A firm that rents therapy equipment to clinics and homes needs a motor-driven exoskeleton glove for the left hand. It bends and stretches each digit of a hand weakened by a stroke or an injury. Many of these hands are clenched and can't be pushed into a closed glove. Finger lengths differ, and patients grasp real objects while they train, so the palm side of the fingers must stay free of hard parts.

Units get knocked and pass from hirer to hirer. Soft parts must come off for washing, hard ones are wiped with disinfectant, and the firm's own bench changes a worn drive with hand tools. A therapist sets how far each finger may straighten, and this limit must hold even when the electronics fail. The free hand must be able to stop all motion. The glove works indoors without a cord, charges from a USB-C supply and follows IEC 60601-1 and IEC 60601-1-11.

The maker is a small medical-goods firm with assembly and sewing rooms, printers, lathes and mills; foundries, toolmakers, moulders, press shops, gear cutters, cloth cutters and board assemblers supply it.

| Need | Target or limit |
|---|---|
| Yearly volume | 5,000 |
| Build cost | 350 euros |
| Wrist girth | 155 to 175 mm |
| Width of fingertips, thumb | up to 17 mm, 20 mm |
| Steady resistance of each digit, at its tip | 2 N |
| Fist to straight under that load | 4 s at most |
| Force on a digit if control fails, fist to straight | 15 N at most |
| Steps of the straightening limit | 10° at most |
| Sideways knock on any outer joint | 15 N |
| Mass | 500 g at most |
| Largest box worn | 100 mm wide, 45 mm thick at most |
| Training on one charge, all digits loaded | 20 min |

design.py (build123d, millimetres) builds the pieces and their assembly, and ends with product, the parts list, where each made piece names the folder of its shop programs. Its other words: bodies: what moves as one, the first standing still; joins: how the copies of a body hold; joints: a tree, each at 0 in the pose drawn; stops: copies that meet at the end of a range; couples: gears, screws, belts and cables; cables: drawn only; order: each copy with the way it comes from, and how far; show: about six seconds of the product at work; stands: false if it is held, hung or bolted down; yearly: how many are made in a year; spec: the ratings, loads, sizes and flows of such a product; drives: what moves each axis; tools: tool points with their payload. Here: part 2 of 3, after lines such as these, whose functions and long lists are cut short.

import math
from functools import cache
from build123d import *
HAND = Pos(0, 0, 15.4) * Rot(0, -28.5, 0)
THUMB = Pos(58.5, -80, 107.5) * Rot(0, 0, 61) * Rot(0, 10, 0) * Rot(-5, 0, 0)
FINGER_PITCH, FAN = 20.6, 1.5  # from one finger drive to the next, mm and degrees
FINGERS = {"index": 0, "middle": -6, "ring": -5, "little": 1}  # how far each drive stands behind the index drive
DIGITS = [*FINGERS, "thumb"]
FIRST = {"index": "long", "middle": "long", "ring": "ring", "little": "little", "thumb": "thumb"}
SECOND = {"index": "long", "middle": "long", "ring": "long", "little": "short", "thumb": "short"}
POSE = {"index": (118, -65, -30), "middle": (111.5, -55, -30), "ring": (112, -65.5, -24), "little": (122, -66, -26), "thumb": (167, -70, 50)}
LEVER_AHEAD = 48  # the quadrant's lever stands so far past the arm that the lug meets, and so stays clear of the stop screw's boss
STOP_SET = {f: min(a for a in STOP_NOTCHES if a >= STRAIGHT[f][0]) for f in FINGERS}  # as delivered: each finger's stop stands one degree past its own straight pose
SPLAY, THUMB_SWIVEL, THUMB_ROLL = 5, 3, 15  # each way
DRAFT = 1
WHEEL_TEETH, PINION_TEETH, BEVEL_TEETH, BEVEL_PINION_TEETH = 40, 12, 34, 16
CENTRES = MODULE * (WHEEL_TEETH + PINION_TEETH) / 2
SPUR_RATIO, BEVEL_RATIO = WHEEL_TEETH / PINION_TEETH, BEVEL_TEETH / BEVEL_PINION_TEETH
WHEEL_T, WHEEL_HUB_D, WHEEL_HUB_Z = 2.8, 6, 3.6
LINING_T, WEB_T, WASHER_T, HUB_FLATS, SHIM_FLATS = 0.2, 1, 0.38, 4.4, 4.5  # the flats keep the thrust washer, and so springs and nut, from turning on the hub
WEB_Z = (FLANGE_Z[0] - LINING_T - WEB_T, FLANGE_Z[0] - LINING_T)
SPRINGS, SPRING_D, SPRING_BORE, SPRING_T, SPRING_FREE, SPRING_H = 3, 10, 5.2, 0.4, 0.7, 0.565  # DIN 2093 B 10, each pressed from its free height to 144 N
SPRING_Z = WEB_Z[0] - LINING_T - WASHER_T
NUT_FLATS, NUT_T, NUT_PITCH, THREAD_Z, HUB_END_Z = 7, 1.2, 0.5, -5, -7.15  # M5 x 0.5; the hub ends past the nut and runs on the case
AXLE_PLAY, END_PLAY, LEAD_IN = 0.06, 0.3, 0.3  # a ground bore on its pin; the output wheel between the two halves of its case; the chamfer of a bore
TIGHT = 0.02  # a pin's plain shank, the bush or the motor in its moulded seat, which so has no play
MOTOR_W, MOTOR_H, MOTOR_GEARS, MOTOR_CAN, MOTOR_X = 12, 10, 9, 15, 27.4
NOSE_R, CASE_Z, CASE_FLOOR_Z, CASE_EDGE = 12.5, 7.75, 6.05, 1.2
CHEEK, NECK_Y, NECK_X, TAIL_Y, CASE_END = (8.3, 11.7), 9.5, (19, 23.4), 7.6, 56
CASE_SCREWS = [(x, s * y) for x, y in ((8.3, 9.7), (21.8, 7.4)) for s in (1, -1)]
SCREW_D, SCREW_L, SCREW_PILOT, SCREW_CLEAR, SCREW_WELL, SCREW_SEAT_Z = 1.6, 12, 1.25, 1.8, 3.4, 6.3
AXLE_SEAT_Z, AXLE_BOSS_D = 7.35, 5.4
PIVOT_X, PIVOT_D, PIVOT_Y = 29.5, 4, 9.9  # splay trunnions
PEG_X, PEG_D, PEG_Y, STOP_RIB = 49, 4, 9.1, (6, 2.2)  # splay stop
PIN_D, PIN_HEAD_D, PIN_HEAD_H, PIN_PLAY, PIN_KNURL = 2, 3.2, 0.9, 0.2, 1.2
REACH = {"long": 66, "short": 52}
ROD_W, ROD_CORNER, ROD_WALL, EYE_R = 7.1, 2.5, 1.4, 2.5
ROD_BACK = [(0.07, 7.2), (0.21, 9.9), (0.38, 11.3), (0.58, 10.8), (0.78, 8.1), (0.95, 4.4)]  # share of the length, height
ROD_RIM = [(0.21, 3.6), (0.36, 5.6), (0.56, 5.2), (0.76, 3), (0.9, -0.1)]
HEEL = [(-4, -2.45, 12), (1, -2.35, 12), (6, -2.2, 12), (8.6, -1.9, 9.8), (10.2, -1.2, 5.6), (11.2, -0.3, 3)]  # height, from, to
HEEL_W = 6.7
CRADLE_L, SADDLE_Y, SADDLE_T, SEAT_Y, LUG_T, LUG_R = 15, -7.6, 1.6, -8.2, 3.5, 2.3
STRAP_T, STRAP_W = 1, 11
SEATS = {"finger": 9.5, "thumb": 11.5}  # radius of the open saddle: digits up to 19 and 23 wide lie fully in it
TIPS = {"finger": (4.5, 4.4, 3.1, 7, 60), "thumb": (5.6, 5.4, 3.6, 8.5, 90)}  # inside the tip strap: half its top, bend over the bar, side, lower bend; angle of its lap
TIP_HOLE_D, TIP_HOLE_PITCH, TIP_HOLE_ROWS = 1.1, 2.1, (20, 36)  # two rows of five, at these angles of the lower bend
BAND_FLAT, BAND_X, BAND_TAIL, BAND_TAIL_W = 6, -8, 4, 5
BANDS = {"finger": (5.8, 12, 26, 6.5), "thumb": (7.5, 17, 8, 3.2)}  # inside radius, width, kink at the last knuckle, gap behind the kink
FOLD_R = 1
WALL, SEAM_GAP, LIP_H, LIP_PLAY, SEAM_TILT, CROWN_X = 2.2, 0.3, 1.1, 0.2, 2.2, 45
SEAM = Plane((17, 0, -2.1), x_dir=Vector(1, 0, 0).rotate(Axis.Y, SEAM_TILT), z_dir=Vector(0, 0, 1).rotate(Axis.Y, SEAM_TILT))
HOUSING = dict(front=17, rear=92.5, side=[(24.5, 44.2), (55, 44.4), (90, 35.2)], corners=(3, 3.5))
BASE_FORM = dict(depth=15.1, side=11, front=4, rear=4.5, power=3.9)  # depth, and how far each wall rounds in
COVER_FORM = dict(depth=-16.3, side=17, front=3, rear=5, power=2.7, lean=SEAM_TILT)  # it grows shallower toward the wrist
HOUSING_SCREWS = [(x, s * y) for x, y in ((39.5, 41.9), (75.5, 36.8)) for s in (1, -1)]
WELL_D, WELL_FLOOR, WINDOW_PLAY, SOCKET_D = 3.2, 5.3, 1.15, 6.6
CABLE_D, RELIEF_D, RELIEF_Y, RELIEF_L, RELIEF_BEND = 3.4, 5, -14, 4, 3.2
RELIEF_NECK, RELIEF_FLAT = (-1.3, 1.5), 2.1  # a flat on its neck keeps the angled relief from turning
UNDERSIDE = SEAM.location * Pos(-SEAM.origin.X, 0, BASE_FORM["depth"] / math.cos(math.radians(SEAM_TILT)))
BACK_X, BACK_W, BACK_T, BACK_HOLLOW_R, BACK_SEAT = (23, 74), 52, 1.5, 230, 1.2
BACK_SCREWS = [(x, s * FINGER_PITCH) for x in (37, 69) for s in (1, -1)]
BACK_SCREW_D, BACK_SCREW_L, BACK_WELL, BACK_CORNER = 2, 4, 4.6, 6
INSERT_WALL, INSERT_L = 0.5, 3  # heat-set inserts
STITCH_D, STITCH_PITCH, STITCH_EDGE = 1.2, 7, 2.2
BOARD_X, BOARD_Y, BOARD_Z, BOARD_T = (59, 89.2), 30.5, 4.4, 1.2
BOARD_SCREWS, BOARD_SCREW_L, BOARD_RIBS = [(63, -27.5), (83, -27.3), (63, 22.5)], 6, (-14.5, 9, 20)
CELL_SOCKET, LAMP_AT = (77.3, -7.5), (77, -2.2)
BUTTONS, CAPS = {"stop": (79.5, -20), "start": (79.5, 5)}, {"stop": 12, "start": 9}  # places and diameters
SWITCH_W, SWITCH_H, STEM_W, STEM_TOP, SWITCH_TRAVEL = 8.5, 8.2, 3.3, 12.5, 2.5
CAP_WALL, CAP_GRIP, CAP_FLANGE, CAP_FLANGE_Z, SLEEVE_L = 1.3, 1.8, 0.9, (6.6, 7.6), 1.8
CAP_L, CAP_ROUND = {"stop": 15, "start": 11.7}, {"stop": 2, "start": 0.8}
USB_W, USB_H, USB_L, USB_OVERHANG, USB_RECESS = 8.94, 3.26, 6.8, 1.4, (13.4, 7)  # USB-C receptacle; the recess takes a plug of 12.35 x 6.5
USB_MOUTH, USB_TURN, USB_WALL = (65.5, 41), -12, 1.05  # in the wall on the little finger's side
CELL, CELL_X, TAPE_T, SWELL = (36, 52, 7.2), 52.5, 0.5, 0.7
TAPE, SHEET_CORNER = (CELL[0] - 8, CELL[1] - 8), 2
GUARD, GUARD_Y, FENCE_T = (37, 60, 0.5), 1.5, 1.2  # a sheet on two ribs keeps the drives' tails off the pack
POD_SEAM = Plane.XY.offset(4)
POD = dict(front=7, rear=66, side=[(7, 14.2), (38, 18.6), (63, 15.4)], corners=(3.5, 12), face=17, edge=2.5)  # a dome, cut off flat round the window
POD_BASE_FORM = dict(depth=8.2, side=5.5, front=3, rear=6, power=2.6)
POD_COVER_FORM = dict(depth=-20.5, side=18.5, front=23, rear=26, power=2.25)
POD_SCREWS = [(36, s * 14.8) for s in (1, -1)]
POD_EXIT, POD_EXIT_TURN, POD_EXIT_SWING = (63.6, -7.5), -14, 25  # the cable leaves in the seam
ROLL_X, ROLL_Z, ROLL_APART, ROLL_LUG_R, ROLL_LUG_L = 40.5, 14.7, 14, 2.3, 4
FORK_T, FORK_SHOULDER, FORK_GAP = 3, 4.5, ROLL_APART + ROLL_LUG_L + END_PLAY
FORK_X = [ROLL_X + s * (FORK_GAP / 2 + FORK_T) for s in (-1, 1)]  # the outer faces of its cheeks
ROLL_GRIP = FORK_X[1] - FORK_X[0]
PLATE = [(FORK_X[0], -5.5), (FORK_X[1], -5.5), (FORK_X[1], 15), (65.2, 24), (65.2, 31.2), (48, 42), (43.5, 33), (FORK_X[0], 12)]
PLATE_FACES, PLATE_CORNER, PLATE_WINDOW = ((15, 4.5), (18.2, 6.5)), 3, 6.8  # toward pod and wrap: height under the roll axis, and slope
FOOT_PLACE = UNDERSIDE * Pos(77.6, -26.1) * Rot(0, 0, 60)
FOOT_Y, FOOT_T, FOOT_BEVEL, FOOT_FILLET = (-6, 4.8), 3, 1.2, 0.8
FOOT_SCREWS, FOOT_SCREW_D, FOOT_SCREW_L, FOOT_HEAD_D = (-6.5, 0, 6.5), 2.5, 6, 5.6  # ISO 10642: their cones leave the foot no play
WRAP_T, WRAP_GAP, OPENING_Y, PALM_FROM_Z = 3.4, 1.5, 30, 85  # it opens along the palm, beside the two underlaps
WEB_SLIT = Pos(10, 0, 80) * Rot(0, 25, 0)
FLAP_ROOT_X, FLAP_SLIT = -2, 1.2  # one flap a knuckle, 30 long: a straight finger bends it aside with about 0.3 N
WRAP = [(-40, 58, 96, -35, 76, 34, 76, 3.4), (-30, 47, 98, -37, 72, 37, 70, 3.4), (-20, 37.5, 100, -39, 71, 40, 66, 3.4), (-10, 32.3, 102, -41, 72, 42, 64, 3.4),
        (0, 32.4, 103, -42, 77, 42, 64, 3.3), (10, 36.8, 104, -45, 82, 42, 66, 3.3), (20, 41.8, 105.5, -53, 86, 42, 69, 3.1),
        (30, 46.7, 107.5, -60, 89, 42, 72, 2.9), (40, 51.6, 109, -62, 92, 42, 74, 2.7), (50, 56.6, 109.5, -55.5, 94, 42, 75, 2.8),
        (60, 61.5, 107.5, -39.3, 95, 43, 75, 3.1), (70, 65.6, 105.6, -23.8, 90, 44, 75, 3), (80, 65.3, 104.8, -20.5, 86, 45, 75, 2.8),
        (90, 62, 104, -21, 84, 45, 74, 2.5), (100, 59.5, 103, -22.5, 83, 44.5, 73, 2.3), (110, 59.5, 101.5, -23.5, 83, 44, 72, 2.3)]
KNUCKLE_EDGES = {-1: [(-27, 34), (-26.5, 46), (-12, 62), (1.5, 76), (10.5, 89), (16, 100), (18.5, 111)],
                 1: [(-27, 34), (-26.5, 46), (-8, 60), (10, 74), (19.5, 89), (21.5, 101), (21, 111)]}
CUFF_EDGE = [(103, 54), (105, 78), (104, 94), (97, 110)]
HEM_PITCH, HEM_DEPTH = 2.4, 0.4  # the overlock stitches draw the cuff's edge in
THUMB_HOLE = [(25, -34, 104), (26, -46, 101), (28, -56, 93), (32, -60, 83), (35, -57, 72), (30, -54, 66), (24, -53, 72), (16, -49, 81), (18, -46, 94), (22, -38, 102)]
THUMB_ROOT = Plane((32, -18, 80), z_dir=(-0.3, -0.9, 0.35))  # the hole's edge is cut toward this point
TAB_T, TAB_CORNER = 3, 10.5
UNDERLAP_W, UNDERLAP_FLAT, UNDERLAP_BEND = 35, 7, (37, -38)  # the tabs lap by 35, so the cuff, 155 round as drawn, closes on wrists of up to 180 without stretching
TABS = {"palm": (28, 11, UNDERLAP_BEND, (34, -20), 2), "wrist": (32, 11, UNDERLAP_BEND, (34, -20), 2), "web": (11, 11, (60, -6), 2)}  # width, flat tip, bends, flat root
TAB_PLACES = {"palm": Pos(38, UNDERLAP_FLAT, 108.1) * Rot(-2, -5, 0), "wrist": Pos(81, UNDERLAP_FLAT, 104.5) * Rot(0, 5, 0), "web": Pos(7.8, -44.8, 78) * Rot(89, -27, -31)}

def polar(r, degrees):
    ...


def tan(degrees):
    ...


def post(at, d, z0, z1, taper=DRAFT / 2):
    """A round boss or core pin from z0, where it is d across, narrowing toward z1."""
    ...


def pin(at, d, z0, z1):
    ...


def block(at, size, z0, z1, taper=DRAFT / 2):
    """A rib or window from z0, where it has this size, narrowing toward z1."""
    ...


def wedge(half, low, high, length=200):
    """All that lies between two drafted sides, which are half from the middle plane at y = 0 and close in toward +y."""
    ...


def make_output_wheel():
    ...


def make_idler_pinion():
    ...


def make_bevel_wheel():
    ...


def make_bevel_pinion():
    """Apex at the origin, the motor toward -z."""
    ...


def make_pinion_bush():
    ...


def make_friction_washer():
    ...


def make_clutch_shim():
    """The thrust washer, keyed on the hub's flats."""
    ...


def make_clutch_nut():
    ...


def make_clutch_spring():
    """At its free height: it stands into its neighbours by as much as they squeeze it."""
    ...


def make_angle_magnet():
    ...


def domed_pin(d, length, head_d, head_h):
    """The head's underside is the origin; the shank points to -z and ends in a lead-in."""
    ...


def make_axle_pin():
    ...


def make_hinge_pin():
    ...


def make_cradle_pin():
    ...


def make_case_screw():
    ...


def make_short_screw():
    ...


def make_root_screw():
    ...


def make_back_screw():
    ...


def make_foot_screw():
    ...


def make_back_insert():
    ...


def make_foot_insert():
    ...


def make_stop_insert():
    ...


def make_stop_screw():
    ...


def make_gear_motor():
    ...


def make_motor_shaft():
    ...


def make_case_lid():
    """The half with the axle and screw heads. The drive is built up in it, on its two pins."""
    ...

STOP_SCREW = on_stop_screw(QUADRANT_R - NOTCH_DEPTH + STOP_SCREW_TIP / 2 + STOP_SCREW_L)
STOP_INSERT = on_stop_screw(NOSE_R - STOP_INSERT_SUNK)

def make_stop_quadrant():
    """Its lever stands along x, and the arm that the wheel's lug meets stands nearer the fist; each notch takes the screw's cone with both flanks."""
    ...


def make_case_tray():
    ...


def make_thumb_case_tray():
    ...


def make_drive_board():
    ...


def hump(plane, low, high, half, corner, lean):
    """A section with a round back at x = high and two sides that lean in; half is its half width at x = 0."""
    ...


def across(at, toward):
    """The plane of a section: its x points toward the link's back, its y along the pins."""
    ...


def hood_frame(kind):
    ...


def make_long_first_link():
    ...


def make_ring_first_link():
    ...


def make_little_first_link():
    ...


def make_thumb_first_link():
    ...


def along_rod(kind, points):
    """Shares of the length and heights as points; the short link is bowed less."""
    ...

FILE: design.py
@cache
def second_link_body(kind, wall=0.0):
    """Rod and heel as one solid; with a wall, the room inside them."""
    back = Edge.make_spline([*along_rod(kind, ROD_BACK), Vector(REACH[kind] + EYE_R + 0.8 + wall, 1)])
    sections, heel = [], []
    for k in range(12):
        at = back @ (k / 11)
        sections.append(hump(across((at.X, 0), (0, 1)), -5 - wall, at.Y - wall / (back % (k / 11)).X, ROD_W / 2 - wall, ROD_CORNER - wall, DRAFT))
    for y, x0, x1 in HEEL[:-1] if wall else HEEL:
        rise = max(y - HEEL[2][0], 0) / (HEEL[-1][0] - HEEL[2][0])
        width = HEEL_W - 2 * (y * tan(DRAFT) + 1.8 * rise ** 3 + wall)
        face = Face.make_rect(x1 - x0 - wall * (2 + 2 * rise), width)
        heel.append(Plane(((x0 + x1) / 2 - wall * rise, y - wall * (y < 0) - 0.3 * wall * rise, 0), x_dir=(1, 0, 0), z_dir=(0, 1, 0)) * face.fillet_2d(max(1.2 - wall, 0.4), face.vertices()))
    return Solid.make_loft([s.outer_wire() for s in sections]).fuse(Solid.make_loft([s.outer_wire() for s in heel]))


def second_link_trim(kind):
    """All that lies below the rim and the two eyes."""
    tip = Vector(REACH[kind], 0)
    near, far = polar(EYE_R, -62), tip + polar(EYE_R, -115)
    with BuildPart() as trim:
        with BuildSketch():
            with BuildLine():
                Polyline(tip + Vector(EYE_R, 0), tip + Vector(EYE_R, 2.5), tip + Vector(30, 2.5), tip + Vector(30, -40), (-40, -40), (-40, polar(EYE_R, 190).Y), polar(EYE_R, 190))
                ThreePointArc(polar(EYE_R, 190), (0, -EYE_R), near)
                Spline(near, *along_rod(kind, ROD_RIM), far)
                ThreePointArc(far, tip + polar(EYE_R, -45), tip + Vector(EYE_R, 0))
            make_face()
        extrude(amount=30, both=True)
    return trim.part


def fork_gap(kind, margin=0.0):
    """The back is cut away over the cradle pin, so that the lug can swing out straight."""
    x = REACH[kind] - LUG_R - margin
    with BuildPart() as gap:
        with BuildSketch():
            Polygon((x - 0.3, -6), (x + 6, -6), (x + 6, 6), (x, 6), align=None)
        extrude(amount=5, both=True)
        add(wedge(LUG_T / 2 + 0.15 + margin, -10, 10), mode=Mode.INTERSECT)
    return gap.part


def second_link_cores(kind):
    tip = (REACH[kind], 0)
    return [pin((0, 0), PIN_D + PIN_PLAY, 30, -5), pin(tip, PIN_D - TIGHT, 30, -5)]


def second_link(kind):
    outside, cuts = second_link_body(kind), [second_link_trim(kind), second_link_body(kind, ROD_WALL), fork_gap(kind), *second_link_cores(kind)]
    with BuildPart() as link:
        add(outside)
        for cut in cuts:
            add(cut, mode=Mode.SUBTRACT)
    return link.part


def make_long_second_link():
    return second_link("long")


def make_short_second_link():
    return second_link("short")


# ------------------------------------------------------------------ cradle and straps
FINGER_SECTION = Plane(origin=(0, 0, 0), x_dir=(0, 0, 1), z_dir=(-1, 0, 0))  # across the finger: x along the pin, y away from the nail


def bar_bend(kind):
    """The centre of the tip strap's bend over a bar."""
    return Vector(TIPS[kind][0], SADDLE_Y - STRAP_T - TIPS[kind][1])


def saddle_foot(kind):
    return bar_bend(kind).Y + 0.8


def strap_way():
    """As wide as the strap's slots."""
    with BuildPart() as way:
        with BuildSketch():
            Polygon(*[(s * (STRAP_W / 2 + 0.5 + (y - SADDLE_Y) * tan(DRAFT / 2)), y) for y, s in ((-20, -1), (-20, 1), (0, 1), (0, -1))][::-1], align=None)
        extrude(amount=20, both=True)
    return way.part


def saddle_windows(kind):
    """The two strap slots, and the notches in which the strap runs over the bars."""
    bend, radius, way = bar_bend(kind), TIPS[kind][1] - 0.05, strap_way()
    top = bend + polar(radius, 78)
    with BuildPart() as windows:
        with BuildSketch(FINGER_SECTION):
            with BuildLine():
                ThreePointArc(top, bend + polar(radius, 40), bend + polar(radius, 0))
                Polyline(bend + polar(radius, 0), (16, bend.Y), (16, 0), (top.X - 0.1, 0), top)
            make_face()
            mirror(about=Plane.YZ)
        extrude(amount=CRADLE_L, both=True)
        add(way, mode=Mode.INTERSECT)
    return windows.part


def saddle_hollow(kind):
    """The seat of the digit, with rounded lips, and the bed of the strap under the crown."""
    seat, foot, lip = SEATS[kind], saddle_foot(kind), 0.7
    centre = Vector(0, SEAT_Y - seat)
    edge = polar(1, math.degrees(math.asin((foot + lip - centre.Y) / (seat + lip))))
    touch, sole = centre + edge * seat, centre + edge * (seat + lip) - Vector(0, lip)
    crown = bar_bend(kind).X + TIPS[kind][1] * math.cos(math.radians(78))
    bed = Solid.make_box(2 * CRADLE_L, 10, 2 * crown, Plane((-CRADLE_L, SADDLE_Y - 10, -crown))) & strap_way()
    with BuildPart() as hollow:
        with BuildSketch(FINGER_SECTION):
            with BuildLine():
                RadiusArc((0, SEAT_Y), touch, seat)
                RadiusArc(touch, sole, -lip)
                Polyline(sole, sole - Vector(0, 8), (0, sole.Y - 8))
                mirror(about=Plane.YZ)
            make_face()
        extrude(amount=3 * CRADLE_L, both=True)
        add(bed)
    return hollow.part


def cradle_of(kind):
    bend, radius, foot, top = bar_bend(kind), TIPS[kind][1] + STRAP_T, saddle_foot(kind), SADDLE_Y + SADDLE_T
    sides, cuts = wedge(LUG_T / 2 - 0.05, -10, 10), [saddle_hollow(kind), saddle_windows(kind)]
    with BuildPart() as cradle:
        with BuildSketch():  # lug
            with BuildLine():
                head = CenterArc((0, 0), LUG_R, 15, 150)
                Polyline(head @ 1, (-4.1, SADDLE_Y + 0.8), (4.1, SADDLE_Y + 0.8), head @ 0)
            make_face()
        extrude(amount=3, both=True)
        add(sides, mode=Mode.INTERSECT)
        with BuildSketch(FINGER_SECTION):  # saddle
            with BuildLine():
                Line((0, top), (LUG_T / 2, top))
                Spline((LUG_T / 2, top), bend + polar(radius + 0.5, 55), (bend.X + radius - 0.1, foot), tangents=((1, 0), (0.1, -1)))
                Line((bend.X + radius - 0.1, foot), (0, foot))
                mirror(about=Plane.YZ)
            make_face()
        extrude(amount=CRADLE_L, both=True)
        with BuildSketch():  # drafted ends
            Polygon(*[(s * (CRADLE_L / 2 - (y - SADDLE_Y) * tan(DRAFT)), y) for y, s in ((-20, -1), (-20, 1), (5, 1), (5, -1))], align=None)
        extrude(amount=15, both=True, mode=Mode.INTERSECT)
        for cut in cuts:
            add(cut, mode=Mode.SUBTRACT)
        Hole((PIN_D + PIN_PLAY) / 2)
    return cradle.part


def make_cradle():
    return cradle_of("finger")


def make_thumb_cradle():
    return cradle_of("thumb")


def folded(start, steps, thickness):
    """The section of a strip that starts on its underside at x = start and runs to +x. A step is a flat length or (inside radius, angle);
    a positive angle folds up. Gives the face and the centres of the bends."""
    at, heading, under, over, centres = Vector(start, 0), 0, [], [], []
    first = at
    for step in steps:
        up = polar(1, heading + 90)
        if isinstance(step, tuple):
            radius, angle = step
            centre = at + up * (radius + thickness if angle > 0 else -radius)
            for edges, p in ((under, at), (over, at + up * thickness)):
                edges.append(Edge.make_three_point_arc(*[centre + (p - centre).rotate(Axis.Z, angle * k / 2) for k in range(3)]))
            centres.append(centre)
            heading += angle
        else:
            for edges, p in ((under, at), (over, at + up * thickness)):
                edges.append(Edge.make_line(p, p + polar(step, heading)))
        at = under[-1] @ 1
    ends = [Edge.make_line(first, first + Vector(0, thickness)), Edge.make_line(at, over[-1] @ 1)]
    return Face(Wire(under + over + ends)), centres


# A strap's own frame: its top lies on z = 0 with the finger toward +z, x runs round the finger and y along it.
def tip_arms(kind):
    """The inner arm, and the outer one that laps it by 22 on a finger and 33 on the thumb."""
    top, bend, side, lower, lap = TIPS[kind]
    sole = 2 * (top + bend - lower)
    return [top, (bend, 90), side, (lower, 90), sole, (lower - STRAP_T, 85)], [top, (bend, 90), side + STRAP_T, (lower, 90), sole, (lower + STRAP_T, lap)]


def band_arms(kind):
    """The inner arm, and the outer one that laps it by 27 on a finger and 33 on the thumb and closes on it by hook and loop."""
    radius, apart, step = BANDS[kind][0], BAND_FLAT * math.sqrt(2), STRAP_T + 0.05  # apart: between the bends at two opposite corners
    lean = math.degrees(math.asin(step / apart))
    outer = [BAND_FLAT / 2, (radius, 135 - lean), math.sqrt(apart ** 2 - step ** 2), (radius + step, 135 + lean), BAND_FLAT, (radius + step, 45)]
    return [BAND_FLAT / 2, (radius, 90), BAND_FLAT, (radius, 135)], outer


def two_arms(arms, width):
    """Both arms of a strap, from y = 0 to -width."""
    with BuildPart() as strap:
        with BuildSketch(Plane.XZ):
            add(folded(0, arms[0], STRAP_T)[0])
            add(folded(0, arms[1], STRAP_T)[0].mirror(Plane.YZ))
        extrude(amount=width, dir=(0, -1, 0))
    return strap.part


def tip_holes():
    """Angle in the outer arm's lower bend, and place across the strap."""
    return [(angle, k * TIP_HOLE_PITCH - STRAP_W / 2) for angle in TIP_HOLE_ROWS for k in range(-2, 3)]


def tip_strap_of(kind):
    arms, bend = two_arms(tip_arms(kind), STRAP_W), folded(0, tip_arms(kind)[1], STRAP_T)[1][1]
    with BuildPart() as strap:
        add(arms)
        add([Pos(-bend.X, y, bend.Y) * Rot(0, angle - 90, 0) * pin((0, 0), TIP_HOLE_D, TIPS[kind][3] - 0.03, TIPS[kind][3] + 2) for angle, y in tip_holes()], mode=Mode.SUBTRACT)
    return strap.part


def make_tip_strap():
    return tip_strap_of("finger")


def make_thumb_tip_strap():
    return tip_strap_of("thumb")


def band_tail(kind):
    """From the band's front edge to the end that is sewn under the tip strap."""
    return [BANDS[kind][3], (FOLD_R, BANDS[kind][2]), BAND_TAIL - BAND_X]


def band(kind):
    arms = two_arms(band_arms(kind), BANDS[kind][1])
    with BuildPart() as strap:
        add(arms)
        with BuildSketch(Plane.YZ):
            add(folded(0, band_tail(kind), STRAP_T)[0])
        extrude(amount=BAND_TAIL_W / 2, both=True)
    return strap.part


def make_finger_strap():
    return band("finger")


def make_thumb_strap():
    return band("thumb")


def strap_frame(x, y):
    """In the cradle's frame."""
    return Plane((x, y, 0), x_dir=(0, 0, -1), z_dir=(0, -1, 0)).location


def band_frame(kind):
    kink = folded(0, band_tail(kind), STRAP_T)[1][0]
    return Pos(BAND_X, SADDLE_Y - 2 * STRAP_T - FOLD_R) * Rot(0, 0, BANDS[kind][2]) * strap_frame(0, 0) * Pos(0, -kink.X, -kink.Y)


# ------------------------------------------------------------------ housing and pod
def plan(shape, side, front, rear):
    """An outline of four arcs with round corners, drawn in by these amounts."""
    widest = max(y for _, y in shape["side"])
    narrower, shorter = 1 - side / widest, 1 - (front + rear) / (shape["rear"] - shape["front"])
    at = lambda x, y: Vector(shape["front"] + front + (x - shape["front"]) * shorter, y * narrower)
    (corner_x, corner_y), *rest = shape["side"]
    left, right = ([at(x, s * y) for x, y in [(shape["front"] + (corner_x - shape["front"]) * narrower ** 2, corner_y), *rest]] for s in (1, -1))  # the front keeps its radius
    face = Face(Wire([Edge.make_three_point_arc(*points) for points in
                      (right, (right[2], at(shape["rear"], 0), left[2]), left[::-1], (left[0], at(shape["front"] - 0.2, 0), right[0]))]))
    for radius, corners in zip(shape["corners"], (slice(2), slice(-2, None))):
        face = face.fillet_2d(radius * min(narrower, shorter) ** 1.5, face.vertices().sort_by(Axis.X)[corners])
    return face


def on_seam(seam, face, level):
    """An outline laid parallel to the seam, straight above its place in plan."""
    return Pos(0, 0, level) * seam.location * Pos(-seam.origin.X, 0) * face.outer_wire()


def seam_z(seam, x, level=0.0):
    return seam.origin.Z + level + (x - seam.origin.X) * seam.x_dir.Z / seam.x_dir.X


SHELLS = {"base": (HOUSING, BASE_FORM, SEAM), "cover": (HOUSING, COVER_FORM, SEAM), "pod base": (POD, POD_BASE_FORM, POD_SEAM), "pod cover": (POD, POD_COVER_FORM, POD_SEAM)}


def faced(name, body, inset, draft):
    """The pod's front is cut flat, and the edge of that face is rounded."""
    shape, form, seam = SHELLS[name]
    if "face" not in shape:
        return body
    face = Plane((shape["face"] + inset, 0, seam.origin.Z), z_dir=(1, 0, -math.copysign(tan(draft), form["depth"])))
    body = body.split(face).solid()
    edges = body.faces().filter_by(face)[0].edges().sort_by(Axis.Z, reverse=form["depth"] < 0)
    rim = edges[1:] if draft else edges[1:-1]
    return body.fillet(shape["edge"] - inset, rim) if inset < WALL else body


@cache
def shell(name, wall=0.0):
    """The outer body of a shell, lofted from its seam; with a wall, the room inside, which runs on past the seam."""
    shape, form, seam = SHELLS[name]
    way, sections = math.copysign(1, form["depth"]), []
    for height in (-0.35, -0.15, 0.05, 0.25, 0.43, 0.6, 0.74, 0.85, 0.93, 0.975, 1):
        drawn_in = 1 - (1 - (0.99 * max(height, 0)) ** form["power"]) ** (1 / form["power"])
        level = (abs(form["depth"]) - wall) * height
        insets = [wall + (form[k] - wall) * drawn_in + level * tan(1.5 * DRAFT) for k in ("side", "front", "rear")]
        lean = form.get("lean", 0) * max(height, 0)
        leaning = Plane((CROWN_X, 0, seam_z(seam, CROWN_X)), x_dir=seam.x_dir.rotate(Axis.Y, -lean), z_dir=seam.z_dir.rotate(Axis.Y, -lean))
        sections.append(on_seam(leaning, plan(shape, *insets), way * level))
    return faced(name, Solid.make_loft(sections), wall, 1.5 * DRAFT)


def slab(name, inset, start, end):
    """The plan drawn in by inset, between two levels over the seam."""
    shape, _, seam = SHELLS[name]
    return faced(name, Solid.make_loft([on_seam(seam, plan(shape, inset, inset, inset), level) for level in (start, end)], ruled=True), inset, 0)


def past_seam(name, level):
    """All that lies on the other shell's side of this level."""
    _, form, seam = SHELLS[name]
    return Solid.extrude(Pos(0, 0, level) * seam.location * Face.make_rect(400, 400), (0, 0, -math.copysign(60, form["depth"])))


def half_shell(name, inside):
    """A base has a lip that enters the rebate of its cover; inside are its bosses and ribs."""
    shape, base = SHELLS[name][0], SHELLS[name][1]["depth"] > 0
    room = shell(name, WALL).cut(*inside)
    skin = shell(name).cut(past_seam(name, 0 if base else -SEAM_GAP))
    if base:
        lip = slab(name, (WALL + LIP_PLAY) / 2, 0.5, -LIP_H).cut(block((shape.get("face", shape["front"]), 0), (12, 120), -20, 20, 0))  # none along the windows
        return skin.fuse(lip).cut(room)
    return skin.cut(room).cut(slab(name, (WALL - LIP_PLAY) / 2, 1, -LIP_H))


def pivot_frame(finger):
    """In the hand frame, at a finger's splay axis."""
    place = list(FINGERS).index(finger) - 1.5
    return Pos(FINGERS[finger] + PIVOT_X, place * FINGER_PITCH) * Rot(0, 0, -place * FAN)


POD_PIVOT = Pos(PIVOT_X, 0)


def window(pivot, way, play=WINDOW_PLAY, gap=0.35):
    """The mouth through which a drive leaves: from beyond the seam toward +z (way 1) or -z."""
    half, top = CASE_Z + play, way * (NECK_Y + gap)
    face = Face(Wire.make_polygon([(0, s * (half + abs(z - top) * tan(DRAFT)), z) for z, s in ((top, 1), (top, -1), (-way * 12, -1), (-way * 12, 1))]))
    face = face.fillet_2d(1.5, [v for v in face.vertices() if abs(v.Z - top) < 0.01])
    return (pivot * Solid.extrude(face, (-40, 0, 0))).cut(socket(pivot, way, way * 14)[0])


def socket(pivot, way, floor):
    """The boss in which a trunnion turns, and its bore."""
    at, top = (pivot.position.X, pivot.position.Y), way * (TAIL_Y + END_PLAY / 2)
    return post(at, SOCKET_D, top, floor, -DRAFT / 2), post(at, PIVOT_D + 0.15, top - way, way * (PIVOT_Y + END_PLAY), 0.1)


def stop_ribs(pivot, angle):
    reach = PEG_X - PIVOT_X
    return [pivot * block((reach, s * (reach * math.sin(math.radians(angle)) + (PEG_D + STOP_RIB[1]) / 2 + 0.03)), STOP_RIB, TAIL_Y + END_PLAY, 12, -DRAFT / 2) for s in (1, -1)]


def wells(name, places, margin=0.0):
    floor = lambda x: seam_z(SHELLS[name][2], x, WELL_FLOOR)
    return [post(at, WELL_D + 2 * margin, floor(at[0]) - margin, 20, -DRAFT / 2) for at in places]


def screwed(name, places):
    """The bosses of the screws that close a shell, and their holes."""
    _, form, seam = SHELLS[name]
    face = lambda x: seam_z(seam, x, -LIP_H)
    if form["depth"] > 0:
        bosses = [post(at, WELL_D + 2, face(at[0]) - 1, 20, -DRAFT / 2).cut(past_seam(name, -LIP_H)) for at in places]
        return bosses, [*wells(name, places), *[post(at, SCREW_CLEAR + 0.2, face(at[0]) - 1, face(at[0]) + 8, 0.7 * DRAFT) for at in places]]
    deepest = lambda x: seam_z(seam, x, WELL_FLOOR) - SCREW_L - 0.7
    return [post(at, 4, face(at[0]) + 3, -30, -DRAFT / 2) for at in places], [post(at, SCREW_PILOT + 0.05, face(at[0]) + 1, deepest(at[0])) for at in places]


BOARD_TOP = BOARD_Z - BOARD_T
RELIEF_PLACES = {"housing": Plane((91, RELIEF_Y, seam_z(SEAM, 91, -SEAM_GAP)), x_dir=(0, 0, 1), z_dir=(1, -0.06, 0)),
                 "pod": Plane((*POD_EXIT, seam_z(POD_SEAM, 0, -SEAM_GAP)), x_dir=(0, 0, -1), z_dir=polar(1, POD_EXIT_TURN))}
USB_FRAME = Pos(*USB_MOUTH) * Rot(0, 0, 90 + USB_TURN)  # its x points out of the socket

USB_AT = tuple((USB_FRAME * Pos(-USB_L / 2, 0)).position)[:2]


def relief_hole(where):
    return RELIEF_PLACES[where] * pin((0, 0), RELIEF_D, -2.6, 50)


def relief_flat():
    return block((-RELIEF_FLAT - 1, 0), (2, RELIEF_D), *RELIEF_NECK, 0)


def relief_notch(where):
    """The base's lip is cut through straight under the cable."""
    notch = relief_hole(where).fuse(RELIEF_PLACES[where] * block((-2 * RELIEF_PLACES[where].x_dir.Z, 0), (4, RELIEF_D), -2.6, 50, 0))
    return notch.cut(RELIEF_PLACES[where] * relief_flat()) if where == "pod" else notch


def usb_window():
    """The opening round the socket, and the recess in which the plug's body comes up to its mouth; both draw along y."""
    mouth = Plane(USB_FRAME * Pos(0, 0, BOARD_TOP - USB_H / 2) * Plane.YZ.location)
    with BuildPart() as window:
        with BuildSketch(mouth.offset(-USB_OVERHANG / 2)):
            RectangleRounded(USB_W + 0.8, USB_H + 0.5, 1.5)
        extrude(amount=USB_L / 2, dir=(0, 1, 0), both=True)
        with BuildSketch(mouth):
            RectangleRounded(*USB_RECESS, 1)
        extrude(amount=40, dir=(0, 1, 0))
    return window.part


def back_screw_place(at):
    """On the housing's underside."""
    return (UNDERSIDE * Pos(*at)).position


FOOT_PLACES = [(FOOT_PLACE * Pos(x, 0)).position for x in FOOT_SCREWS]
INSERTS = [*[(back_screw_place(at), BACK_SCREW_D) for at in BACK_SCREWS], *[(p, FOOT_SCREW_D) for p in FOOT_PLACES]]


def insert_holes(margin=0.0):
    return [pin((p.X, p.Y), d + 2 * (INSERT_WALL + margin), p.Z - INSERT_L - 0.5 - margin, 20) for p, d in INSERTS]


def make_housing_base():
    pivots = [pivot_frame(f) for f in FINGERS]
    sockets, (bosses, holes) = [socket(p, 1, 14) for p in pivots], screwed("base", HOUSING_SCREWS)
    pillars = [post(at, 4.2, BOARD_Z, 14, -DRAFT / 2) for at in BOARD_SCREWS] + [block((BOARD_X[1] - 1, y), (8, 1.2), BOARD_Z, 14, -DRAFT / 2) for y in BOARD_RIBS]
    pillars += [post((p.X, p.Y), 2 * d + 4 * INSERT_WALL, p.Z - INSERT_L - 1.4, 14, -DRAFT / 2) for p, d in INSERTS]
    pillars.append(USB_FRAME * block((3 - USB_WALL, 0), (6, USB_RECESS[0] + 2), -6, 14, -DRAFT / 2))  # floor of the plug's recess
    body = half_shell("base", [*[s[0] for s in sockets], *bosses, *pillars, *[rib for p in pivots for rib in stop_ribs(p, SPLAY)]])
    cuts = [*[window(p, 1) for p in pivots], *[s[1] for s in sockets], *holes, *insert_holes(), usb_window(), relief_notch("housing")]
    with BuildPart() as base:
        add(body)
        add(cuts, mode=Mode.SUBTRACT)
        add([post(at, SCREW_PILOT + 0.05, BOARD_Z - 0.1, BOARD_TOP + BOARD_SCREW_L + 0.5) for at in BOARD_SCREWS], mode=Mode.SUBTRACT)
    return base.part


def cored_socket(pivot, depth):
    """A cover's tall socket, cored out to an even wall."""
    boss, bore = socket(pivot, -1, -30)
    return boss, bore.fuse(post((pivot.position.X, pivot.position.Y), PIVOT_D - 0.4, -PIVOT_Y, depth))


COVER_TOP = seam_z(SEAM, CROWN_X, COVER_FORM["depth"])
GUARD_Z = COVER_TOP + WALL + TAPE_T + CELL[2] + SWELL


def make_housing_cover():
    pivots = [pivot_frame(f) for f in FINGERS]
    sockets, (bosses, holes) = [cored_socket(p, -17) for p in pivots], screwed("cover", HOUSING_SCREWS)
    sleeves = [post(BUTTONS[name], d + 3, COVER_TOP + WALL + SLEEVE_L, COVER_TOP, -DRAFT / 2) for name, d in CAPS.items()]
    fence = [block((CELL_X - 1, GUARD_Y + s * (GUARD[1] - FENCE_T - 1) / 2), (CELL[0] - 8, FENCE_T), GUARD_Z, COVER_TOP, -DRAFT / 2) for s in (1, -1)]
    body = half_shell("cover", [*[s[0] for s in sockets], *bosses, *sleeves, *fence])
    cuts = [*[window(p, -1) for p in pivots], *[s[1] for s in sockets], *holes, relief_hole("housing")]
    with BuildPart() as cover:
        add(body)
        add(cuts, mode=Mode.SUBTRACT)
        add([post(BUTTONS[name], d + 0.7, COVER_TOP + 5, COVER_TOP - 2) for name, d in CAPS.items()], mode=Mode.SUBTRACT)
        add(pin(LAMP_AT, 2.15, -15, -30), mode=Mode.SUBTRACT)
    return cover.part


def roll_core(d):
    return Solid.make_cylinder(d / 2, 60, Plane((FORK_X[0] - 1, 0, ROLL_Z), z_dir=(1, 0, 0)))


def roll_lug(x, length, foot, slope):
    """A lug round the roll axis whose flanks run out at this slope to z = foot."""
    way = math.copysign(1, foot - ROLL_Z)
    touch = [Vector(s * ROLL_LUG_R * math.sin(math.radians(slope)), ROLL_Z - way * ROLL_LUG_R * math.cos(math.radians(slope))) for s in (-1, 1)]
    run = min(abs(foot - touch[1].Y) / tan(slope), FORK_SHOULDER)
    ends = [p + Vector(s * run, way * run * tan(slope)) for p, s in zip(touch, (-1, 1))]
    with BuildPart() as lug:
        with BuildSketch(Plane.YZ.offset(x)):
            with BuildLine():
                ThreePointArc(touch[0], (0, ROLL_Z - way * ROLL_LUG_R), touch[1])
                Polyline(touch[1], ends[1], (ends[1].X + 0.2, foot + way * 0.2), (ends[0].X - 0.2, foot + way * 0.2), ends[0], touch[0])
            make_face()
        extrude(amount=length, both=True)
        add(block((x, 0), (length + 2 * (abs(foot - ROLL_Z) - ROLL_LUG_R) * tan(DRAFT), 30), foot + way, ROLL_Z - way * 5, DRAFT), mode=Mode.INTERSECT)
    return lug.part


POD_UNDERSIDE = POD_SEAM.origin.Z + POD_BASE_FORM["depth"]
POD_PLAY, POD_GAP = 2, 1.3  # beside and over the drive, in the window


def make_pod_base():
    (boss, bore), (bosses, holes) = socket(POD_PIVOT, 1, 14), screwed("pod base", POD_SCREWS)
    body = half_shell("pod base", [boss, *bosses, *stop_ribs(POD_PIVOT, THUMB_SWIVEL)])
    lugs = [roll_lug(ROLL_X + s * ROLL_APART / 2, ROLL_LUG_L, POD_UNDERSIDE - 0.2, 80) for s in (1, -1)]
    cuts = [window(POD_PIVOT, 1, POD_PLAY), bore, *holes, roll_core(PIN_D + PIN_PLAY), relief_notch("pod")]
    with BuildPart() as base:
        add(body)
        add(lugs)
        add(cuts, mode=Mode.SUBTRACT)
    return base.part


def make_pod_cover():
    (boss, bore), (bosses, holes) = cored_socket(POD_PIVOT, -12.5), screwed("pod cover", POD_SCREWS)
    body = half_shell("pod cover", [boss, *bosses])
    cuts = [window(POD_PIVOT, -1, POD_PLAY, POD_GAP), bore, *holes, relief_hole("pod")]
    with BuildPart() as cover:
        add(body)
        add(cuts, mode=Mode.SUBTRACT)
    return cover.part


POD_FRAME = THUMB * Rot(-90, 0, 0)


def stitches(face):
    """Places of the needle holes along a plate's rim."""
    rim = face.outer_wire().offset_2d(-STITCH_EDGE)
    count = round(rim.length / STITCH_PITCH)
    return [rim @ (k / count) for k in range(count)]


HAND_IN_POD = POD_FRAME.inverse() * HAND
FOOT_FRAME = HAND_IN_POD * FOOT_PLACE


def foot_screw_frame(at):
    """At the top of the head, in the hand frame."""
    return Pos(at) * Pos(0, 0, FOOT_T)


def plate_face(side, y):
    height, slope = PLATE_FACES[side]
    return height + y * tan(slope)


def moulded_thumb_plate():
    """The pod's lugs lie in its window, and the shoulders of its two cheeks stop the pod's roll."""
    slope, level = THUMB_ROLL - math.degrees(math.atan2(ROLL_Z - POD_UNDERSIDE - ROLL_LUG_R, FORK_SHOULDER)), plate_face(0, 0)
    cheeks = [roll_lug(ROLL_X + s * (FORK_GAP + FORK_T + 1) / 2, FORK_T + 1, level + 1, slope) for s in (-1, 1)]
    with BuildPart() as foot:
        with BuildSketch(Plane.YZ):
            Polygon((FOOT_Y[0], 0), (FOOT_Y[1], 0), (FOOT_Y[1], FOOT_T - FOOT_BEVEL), (FOOT_Y[1] - FOOT_BEVEL, FOOT_T), (FOOT_Y[0], FOOT_T), align=None)
        extrude(amount=15, both=True)
    with BuildPart() as plan_view:
        with BuildSketch(Plane.XY.offset(level)) as outline:
            Polygon(*PLATE, align=None)
            fillet(outline.vertices().sort_by(Axis.Y)[2:], PLATE_CORNER)
        extrude(amount=18, taper=DRAFT)
        extrude(plan_view.faces().sort_by(Axis.Z)[0], amount=4)
    with BuildPart() as plate:
        with BuildSketch(Plane.YZ):
            Polygon(*[(y, plate_face(side, y)) for side, y in ((0, -10), (0, 45), (1, 45), (1, -10))], align=None)
        extrude(amount=80)
        add(FOOT_FRAME * foot.part)
        fillet(plate.edges().sort_by_distance((FOOT_FRAME * Pos(0, FOOT_Y[0] / 2, FOOT_T)).position)[0], FOOT_FILLET)
        add(cheeks)
        add(plan_view.part, mode=Mode.INTERSECT)
        add(block((ROLL_X, 0), (FORK_GAP, PLATE_WINDOW), ROLL_Z - 1, ROLL_Z + 6, -DRAFT), mode=Mode.SUBTRACT)
        split(bisect_by=Plane(FOOT_FRAME))
    return plate.part


def make_thumb_plate():
    moulded, hole = moulded_thumb_plate(), pin((0, 0), FOOT_SCREW_D + 0.2, 0, -FOOT_SCREW_L).fuse(post((0, 0), FOOT_HEAD_D + 0.6, 0.3, -FOOT_HEAD_D / 3, 45))
    with BuildPart() as plate:
        add(moulded)
        add(roll_core(PIN_D) & block((ROLL_X, 0), (ROLL_GRIP + 2, 10), 0, 30, 0), mode=Mode.SUBTRACT)
        add([HAND_IN_POD * foot_screw_frame(at) * hole for at in FOOT_PLACES], mode=Mode.SUBTRACT)
    return plate.part


def make_back_plate():
    """Flat under the housing and hollow toward the hand; the screw heads lie deep in the wrap's holes."""
    with BuildPart() as plate:
        with BuildSketch() as outline:
            with Locations((sum(BACK_X) / 2, 0)):
                RectangleRounded(BACK_X[1] - BACK_X[0], BACK_W, BACK_CORNER)
            with Locations(*[p for p in stitches(outline.sketch.face()) if min((p - Vector(at)).length for at in BACK_SCREWS) > BACK_WELL]):
                Circle(STITCH_D / 2, mode=Mode.SUBTRACT)
            with Locations(*BACK_SCREWS):
                Circle(BACK_SCREW_D / 2 + 0.2, mode=Mode.SUBTRACT)
        extrude(amount=4)
        with BuildSketch(Plane.YZ):
            with Locations((0, BACK_T + BACK_HOLLOW_R)):
                Circle(BACK_HOLLOW_R)
        extrude(amount=100, mode=Mode.SUBTRACT)
        add([pin(at, BACK_WELL, BACK_SEAT, 5) for at in BACK_SCREWS], mode=Mode.SUBTRACT)
    return plate.part


# ------------------------------------------------------------------ wrap
@cache
def wrap_body(side, wall=0.0):
    """One side of the hand (-1 the thumb's), which reaches a little past the seam at y = 0; with a wall, the room inside."""
    rows = [(r[0], r[1], r[2], *(r[3:5] if side < 0 else r[5:7]), r[7]) for r in WRAP]

    def rim(row):
        x, back, palm, wide, level, full = row
        points = []
        for k in range(15):
            t = math.pi * (k / 14 - 0.5)
            out, up = max(math.cos(t), 0), math.sin(t)
            power = full if up < 0 else 2.5 if side < 0 else 2
            size = (out ** power + abs(up) ** power) ** (-1 / power)
            points.append(Vector(x, wide * out * size, level + up * size * (palm - level if up > 0 else level - back)))
        return points

    grid, sections = [rim(r) for r in rows], []
    for i, points in enumerate(grid):
        before, after, moved = grid[max(i - 1, 0)], grid[min(i + 1, len(grid) - 1)], []
        for k, p in enumerate(points):
            along = points[k + 1] - points[k - 1] if 0 < k < 14 else Vector(0, side if k == 0 else -side, 0)
            onward = after[k] - before[k] if 0 < i < len(grid) - 1 else Vector(1, 0, 0)
            moved.append(p + onward.cross(along).normalized() * side * wall)
        past = Vector(0, -side * (2 + wall), 0)
        ways = [Vector(0, side, 0) * (moved[1] - moved[0]).length, Vector(0, -side, 0) * (moved[-1] - moved[-2]).length]
        curve = Edge.make_spline(moved, ways, parameters=list(range(15)), scale=False)
        sections.append(Wire([curve, *Wire.make_polygon([moved[-1], moved[-1] + past, moved[0] + past, moved[0]], close=False).edges()]))
    return Solid.make_loft(sections)


def wrap_outline(side):
    """What is left of one side between knuckles and cuff; the thumb comes through the near one."""
    knuckles, cuff = KNUCKLE_EDGES[side], Edge.make_spline([Vector(p) for p in CUFF_EDGE])
    steps = 2 * round(cuff.length / HEM_PITCH)
    hem = [cuff @ (k / steps) - Vector(HEM_DEPTH * (1 - k % 2), 0) for k in range(steps + 1)]
    with BuildPart() as outline:
        with BuildSketch(Plane.XZ):
            with BuildLine():
                Spline(*knuckles)
                for k in range(0, steps, 2):
                    ThreePointArc(*hem[k:k + 3])
                Polyline(knuckles[-1], (knuckles[-1][0], 125), (hem[-1].X, 125), hem[-1])
                Polyline(knuckles[0], (knuckles[0][0], 20), (hem[0].X, 20), hem[0])
            make_face()
        extrude(amount=80, dir=(0, side, 0))
    return outline.part


def thumb_hole():
    rays = [THUMB_ROOT.to_local_coords(Vector(p)) for p in THUMB_HOLE]
    return Solid.make_loft([THUMB_ROOT * Wire([Edge.make_spline([ray * (far / ray.Z) for ray in rays], periodic=True)]) for far in (10, 50)], ruled=True)


def palm_band(start, end):
    """The palm's side of the wrap between two values of y."""
    return Solid.make_box(200, end - start, 40, Plane((-50, start, PALM_FROM_Z)))


def web_slit():
    """The strip between thumb and index finger opens here."""
    return WEB_SLIT * Solid.make_box(24, 60, WRAP_GAP, Plane((-12, -80, -WRAP_GAP / 2)))


def screw_holes():
    """Over the back plate's screws"""
    return Compound([HAND * UNDERSIDE * pin(at, BACK_WELL + 0.8, 0, 10) for at in BACK_SCREWS])


def knuckle_slits():
    """Between the fingers, from the lip to the root of the flaps, where they end round."""
    with BuildPart() as slits:
        with BuildSketch(Plane.XY.offset(20)):
            with Locations(*[(FLAP_ROOT_X - 20, k * FINGER_PITCH) for k in (-1, 0, 1)]):
                SlotOverall(40, FLAP_SLIT)
        extrude(amount=40)
    return slits.part


def wrap_panel(side, *trims):
    outside, room, outline, cuts = wrap_body(side), wrap_body(side, WRAP_T), wrap_outline(side), [*trims, *screw_holes().solids(), *knuckle_slits().solids()]
    with BuildPart() as panel:
        add(outside)
        add(outline, mode=Mode.INTERSECT)
        add(room, mode=Mode.SUBTRACT)
        add(cuts, mode=Mode.SUBTRACT)
    return panel.part


def make_thumb_side_wrap():
    return wrap_panel(-1, thumb_hole(), web_slit())


def make_outer_side_wrap():
    """Sewn to the thumb side along the back of the hand only; the palm stays open."""
    return wrap_panel(1, palm_band(-5, OPENING_Y + WRAP_GAP))


UNDERLAP_STEPS = [UNDERLAP_FLAT, (UNDERLAP_BEND[0] - WRAP_T, UNDERLAP_BEND[1])]


def make_wrap_underlap():
    """Padded loop cloth, cut flat and sewn to the thumb side's palm edge; a tab hooks onto it."""
    with BuildPart() as underlap:
        with BuildSketch(Plane.YZ):
            add(folded(-UNDERLAP_FLAT, UNDERLAP_STEPS, WRAP_T)[0])
        extrude(amount=UNDERLAP_W / 2, both=True)
    return underlap.part


def tab_corner(kind):
    return min(TAB_CORNER, TABS[kind][0] / 2 - 1)


def tab(kind):
    """A hook tab: its free tip lies on z = 0 toward -y, its sewn root curls down round the hand."""
    width, tip = TABS[kind][:2]
    with BuildPart() as part:
        with BuildSketch(Plane.YZ):
            add(folded(-tip, TABS[kind][1:], TAB_T)[0])
        extrude(amount=width / 2, both=True)
        fillet(part.edges().filter_by(Axis.Z).group_by(Axis.Y)[0], tab_corner(kind))
    return part.part


def make_palm_tab():
    return tab("palm")


def make_web_tab():
    return tab("web")


def make_wrist_tab():
    return tab("wrist")


# ------------------------------------------------------------------ electrics
def board_outline():
    """In the board's own frame, face down; the rear corners follow the housing, and a tongue carries the USB socket."""
    front, rear = BOARD_X
    side = [(rear - 4.5, BOARD_Y), (rear, BOARD_Y / 3)]
    tip = (USB_FRAME * Pos(-USB_OVERHANG, -USB_W / 2 - 1.3)).position
    return [(front, BOARD_Y), *side, *[(x, -y) for x, y in side[::-1]], (tip.X + 1, -BOARD_Y), (tip.X, -BOARD_Y - 1), (tip.X, -tip.Y), (front, (tip.X - front) * tan(USB_TURN) - tip.Y)]


BOARD_FRAME = Pos(0, 0, BOARD_Z) * Rot(180, 0, 0)  # the parts face the cover


def on_board(at, turn=0):
    return BOARD_FRAME * Pos(at[0], -at[1], BOARD_T) * Rot(0, 0, turn)


def make_main_board():
    with BuildPart() as board:
        with BuildSketch():
            Polygon(*board_outline()[::-1], align=None)
            with Locations(*[(x, -y) for x, y in BOARD_SCREWS]):
                Circle(SCREW_CLEAR / 2, mode=Mode.SUBTRACT)
        extrude(amount=BOARD_T)
    return board.part


def header(length, width, height):
    """A shrouded socket; the slot in one wall keys its plug."""
    with BuildPart() as part:
        add(block((0, 0), (length, width), 0, height, 0))
        add(block((0, 0), (length - 1.4, width - 1), 1, height, 0), mode=Mode.SUBTRACT)
        add(block((0, width / 2), (1.5, 2), 2, height, 0), mode=Mode.SUBTRACT)
    return part.part


def plug(length, width, height):
    with BuildPart() as part:
        add(block((0, 0), (length - 1.38, width - 0.98), 1, height + 0.5, 0))
        add(block((0, width / 4), (1.4, width / 2), 2.2, height + 0.5, 0))
        add(block((0, 0), (length, width), height + 0.5, height + 2, 0))
    return part.part


SH_SOCKET, PH_SOCKET = (7, 2.9, 4.25), (5.9, 4.5, 6)  # JST SH, 5 ways at 1 mm; JST PH, 2 ways at 2 mm


def make_drive_socket():
    return header(*SH_SOCKET)


def make_drive_plug():
    return plug(*SH_SOCKET)


def make_cell_socket():
    return header(*PH_SOCKET)


def make_cell_plug():
    return plug(*PH_SOCKET)


def make_usb_socket():
    with BuildPart() as part:
        with BuildSketch(Plane.YZ.offset(USB_L / 2)):
            with Locations((0, USB_H / 2)):
                RectangleRounded(USB_W, USB_H, 1.3)
        extrude(amount=-USB_L)
        with BuildSketch(Plane.YZ.offset(USB_L / 2)):
            with Locations((0, USB_H / 2)):
                RectangleRounded(8.34, 2.56, 1.1)
                Rectangle(6.69, 0.7, mode=Mode.SUBTRACT)  # tongue
        extrude(amount=-6.2, mode=Mode.SUBTRACT)
    return part.part


def make_switch_body():
    with BuildPart() as body:
        add(block((0, 0), (SWITCH_W, SWITCH_W), 0, SWITCH_H, 0))
        chamfer(body.faces().sort_by(Axis.Z)[-1].edges(), 0.3)
        add(block((0, 0), (STEM_W + 0.1,) * 2, SWITCH_H - 1, SWITCH_H, 0), mode=Mode.SUBTRACT)
        add(block((0, 0), (STEM_W + 1.1,) * 2, SWITCH_H - 0.7, SWITCH_H - 1.75 - SWITCH_TRAVEL, 0), mode=Mode.SUBTRACT)
    return body.part


def make_switch_stem():
    with BuildPart() as stem:
        add(block((0, 0), (STEM_W,) * 2, SWITCH_H - 1.75, STEM_TOP, 0))
        chamfer(stem.faces().sort_by(Axis.Z)[-1].edges(), 0.3)
        add(block((0, 0), (STEM_W + 1,) * 2, SWITCH_H - 1.75, SWITCH_H - 0.75, 0))  # foot, held under the body's lip
    return stem.part


def button_cap(name):
    """Its boss stands on z = 0 and grips the switch's square stem; the flange keeps it under the cover."""
    d, top = CAPS[name], CAP_L[name]
    with BuildPart() as cap:
        add([pin((0, 0), d + 2 * CAP_FLANGE, *CAP_FLANGE_Z), post((0, 0), d, CAP_FLANGE_Z[1], top)])
        fillet(cap.edges().sort_by(Axis.Z)[-1], CAP_ROUND[name])
        add(post((0, 0), d - 2 * CAP_WALL, CAP_FLANGE_Z[0], top - CAP_WALL), mode=Mode.SUBTRACT)
        add(post((0, 0), STEM_W + 3.3, top - CAP_WALL, 0))
        add(block((0, 0), (STEM_W - 0.04,) * 2, 0, CAP_GRIP, 0), mode=Mode.SUBTRACT)
        add(post((0, 0), STEM_W - 0.3, CAP_GRIP, top - CAP_WALL - 0.5), mode=Mode.SUBTRACT)
    return cap.part


def make_stop_button():
    return button_cap("stop")


def make_start_button():
    return button_cap("start")


def make_light_pipe():
    return domed_pin(2, BOARD_TOP - COVER_TOP - 1.5, 2.8, 0.6)


def make_battery():
    with BuildPart() as pack:
        Box(*CELL, align=(Align.CENTER, Align.CENTER, Align.MIN))
        fillet(pack.edges().filter_by(Axis.Y), 2)
        with Locations((0, CELL[1] / 2, CELL[2] / 2)):
            Box(CELL[0] - 4, 6, CELL[2] - 3)  # protection and balancing board under its tape
    return pack.part


def make_battery_tape():
    with BuildPart() as tape:
        with BuildSketch():
            RectangleRounded(*TAPE, SHEET_CORNER)
        extrude(amount=TAPE_T)
    return tape.part


def make_battery_guard():
    with BuildPart() as guard:
        with BuildSketch():
            RectangleRounded(*GUARD[:2], SHEET_CORNER)
        extrude(amount=GUARD[2])
    return guard.part


def relief_root(end):
    """Moulded onto the end of the thumb cable's jacket; the wall lies behind its barb."""
    r = RELIEF_D / 2
    with BuildPart() as sleeve:
        with BuildSketch(Plane.XZ):
            Polygon((CABLE_D / 2, -2.4), (r - 0.1, -2.4), (r + 0.4, -1.65), (r + 0.4, RELIEF_NECK[0]), *[(r, z) for z in RELIEF_NECK], *end, align=None)
        revolve(axis=Axis.Z)
    return sleeve.part


def make_strain_relief():
    return relief_root([(RELIEF_D / 2 + 0.4, RELIEF_NECK[1]), (RELIEF_D / 2 + 0.4, 2.1), (CABLE_D / 2 + 0.4, RELIEF_L), (CABLE_D / 2, RELIEF_L)])


def make_angled_relief():
    root = relief_root([(CABLE_D / 2, RELIEF_NECK[1])])
    with BuildPart() as relief:
        add(root)
        revolve(relief.faces().sort_by(Axis.Z)[-1], Axis((RELIEF_BEND, 0, RELIEF_NECK[1]), (0, 1, 0)), 90)
        add(Rot(0, 0, -POD_EXIT_SWING) * relief_flat(), mode=Mode.SUBTRACT)
    return relief.part


# ------------------------------------------------------------------ places
def drive_frame(digit):
    return THUMB if digit == "thumb" else HAND * pivot_frame(digit) * Pos(-PIVOT_X, 0) * Rot(90, 0, 0)


def link_frame(digit):
    return drive_frame(digit) * Rot(0, 0, POSE[digit][0])


def idler_turn(digit):
    return (180 + 180 / PINION_TEETH - POSE[digit][0] * SPUR_RATIO) % 360


def idler_frame(digit):
    return drive_frame(digit) * Pos(CENTRES, 0) * Rot(0, 0, idler_turn(digit))


def motor_frame(digit):
    return drive_frame(digit) * Plane((MOTOR_X, 0, 0), x_dir=(0, 1, 0), z_dir=(-1, 0, 0)).location


def shaft_frame(digit):
    return motor_frame(digit) * Rot(0, 0, -idler_turn(digit) * BEVEL_RATIO)


def elbow_frame(digit):
    return link_frame(digit) * hood_frame(FIRST[digit])


def rod_frame(digit):
    return elbow_frame(digit) * Rot(0, 0, POSE[digit][1])


def tip_frame(digit):
    return rod_frame(digit) * Pos(REACH[SECOND[digit]], 0)


def cradle_frame(digit):
    return tip_frame(digit) * Rot(0, 0, POSE[digit][2])


ROLL_PIN = POD_FRAME * Pos(FORK_X[0], 0, ROLL_Z) * Rot(0, -90, 0)
CELL_FRAME = Pos(CELL_X, 0, COVER_TOP + WALL)
POD_RELIEF, HOUSING_RELIEF = POD_FRAME * RELIEF_PLACES["pod"].location * Rot(0, 0, POD_EXIT_SWING), HAND * RELIEF_PLACES["housing"].location

if __name__ == "__main__":
    lid, tray, wheel, magnet = make_case_lid(), make_case_tray(), make_output_wheel(), make_angle_magnet()
    idler, bevel, spring, shim, nut = make_idler_pinion(), make_bevel_wheel(), make_clutch_spring(), make_clutch_shim(), make_clutch_nut()
    lining, stop_screw, back_screw, insert, underlap = make_friction_washer(), make_stop_screw(), make_back_screw(), make_back_insert(), make_wrap_underlap()
    motor, shaft, pinion, sensor = make_gear_motor(), make_motor_shaft(), make_bevel_pinion(), make_drive_board()
    axle, screw, root_screw, short_screw = make_axle_pin(), make_case_screw(), make_root_screw(), make_short_screw()
    first, second, short_second = make_long_first_link(), make_long_second_link(), make_short_second_link()
    hinge_pin, cradle_pin, cradle = make_hinge_pin(), make_cradle_pin(), make_cradle()
    tip_strap, strap = make_tip_strap(), make_finger_strap()
    drive_socket, drive_plug = make_drive_socket(), make_drive_plug()
    switch, stem = make_switch_body(), make_switch_stem()
    bush, quadrant, stop_insert, foot_insert, foot_screw = make_pinion_bush(), make_stop_quadrant(), make_stop_insert(), make_foot_insert(), make_foot_screw()
    assembly = Compound(children=[
        HAND * make_housing_base(),  # Housing base-1
        HAND * make_housing_cover(),  # Housing cover-1
        *[HAND * Pos(x, y, seam_z(SEAM, x, WELL_FLOOR)) * screw for x, y in HOUSING_SCREWS],  # Housing screw
        Pos() * make_thumb_side_wrap(),  # Thumb side wrap-1
        Pos() * make_outer_side_wrap(),  # Outer side wrap-1
        *[TAB_PLACES[kind] * Pos(0, 0, -WRAP_T) * underlap for kind in ("palm", "wrist")],  # Wrap underlap
        HAND * UNDERSIDE * make_back_plate(),  # Back plate-1
        *[HAND * Pos(back_screw_place(at)) * Pos(0, 0, -0.1) * insert for at in BACK_SCREWS],  # Back insert
        *[HAND * Pos(back_screw_place(at)) * Pos(0, 0, BACK_SEAT) * back_screw for at in BACK_SCREWS],  # Back screw
        TAB_PLACES["web"] * make_web_tab(),  # Web tab-1
        TAB_PLACES["palm"] * make_palm_tab(),  # Palm tab-1
        TAB_PLACES["wrist"] * make_wrist_tab(),  # Wrist tab-1
        POD_FRAME * make_thumb_plate(),  # Thumb plate-1
        *[HAND * Pos(at) * Pos(0, 0, -0.1) * foot_insert for at in FOOT_PLACES],  # Foot insert
        *[HAND * foot_screw_frame(at) * foot_screw for at in FOOT_PLACES],  # Foot screw
        POD_FRAME * make_pod_base(),  # Pod base-1
        POD_FRAME * make_pod_cover(),  # Pod cover-1
        *[POD_FRAME * Pos(x, y, seam_z(POD_SEAM, x, WELL_FLOOR)) * screw for x, y in POD_SCREWS],  # Pod screw
        *[drive_frame(d) * lid for d in DIGITS],  # Case lid
        *[drive_frame(d) * tray for d in FINGERS],  # Case tray
        drive_frame("thumb") * make_thumb_case_tray(),  # Thumb case tray-1
        *[drive_frame(d) * Rot(0, 0, STOP_SET[d] + LEVER_AHEAD) * quadrant for d in FINGERS],  # Stop quadrant
        *[drive_frame(d) * STOP_INSERT * stop_insert for d in FINGERS],  # Stop insert
        *[drive_frame(d) * STOP_SCREW * stop_screw for d in FINGERS],  # Stop screw
        *[drive_frame(d) * Pos(*at, SCREW_SEAT_Z) * screw for d in DIGITS for at in CASE_SCREWS],  # Case screw
        *[drive_frame(d) * Pos(x, 0, AXLE_SEAT_Z) * axle for d in DIGITS for x in (0, CENTRES)],  # Axle pin
        *[drive_frame(d) * Pos(0, 0, CASE_FLOOR_Z) * Rot(180, 0, 0) * sensor for d in DIGITS],  # Drive board
        *[motor_frame(d) * motor for d in DIGITS],  # Gear motor
        *[shaft_frame(d) * shaft for d in DIGITS],  # Motor shaft
        *[motor_frame(d) * bush for d in DIGITS],  # Pinion bush
        *[shaft_frame(d) * Pos(0, 0, MOTOR_X - CENTRES) * pinion for d in DIGITS],  # Bevel pinion
        *[idler_frame(d) * idler for d in DIGITS],  # Idler pinion
        *[idler_frame(d) * bevel for d in DIGITS],  # Bevel wheel
        *[idler_frame(d) * Pos(0, 0, z) * lining for d in DIGITS for z in (WEB_Z[1], WEB_Z[0] - LINING_T)],  # Friction washer
        *[idler_frame(d) * Pos(0, 0, SPRING_Z) * shim for d in DIGITS],  # Clutch shim

        *[idler_frame(d) * Pos(0, 0, SPRING_Z - (k + 0.5) * SPRING_H) * Rot(180 * (k + 1), 0, 0) * Pos(0, 0, -SPRING_FREE / 2) * spring for d in DIGITS for k in range(SPRINGS)],  # Clutch spring
        *[idler_frame(d) * Pos(0, 0, SPRING_Z - SPRINGS * SPRING_H - NUT_T) * nut for d in DIGITS],  # Clutch nut
        *[link_frame(d) * wheel for d in DIGITS],  # Output wheel
        *[link_frame(d) * Pos(0, 0, WHEEL_T / 2) * magnet for d in DIGITS],  # Angle magnet
        *[link_frame(d) * first for d in DIGITS[:2]],  # Long first link
        link_frame("ring") * make_ring_first_link(),  # Ring first link-1
        link_frame("little") * make_little_first_link(),  # Little first link-1
        link_frame("thumb") * make_thumb_first_link(),  # Thumb first link-1
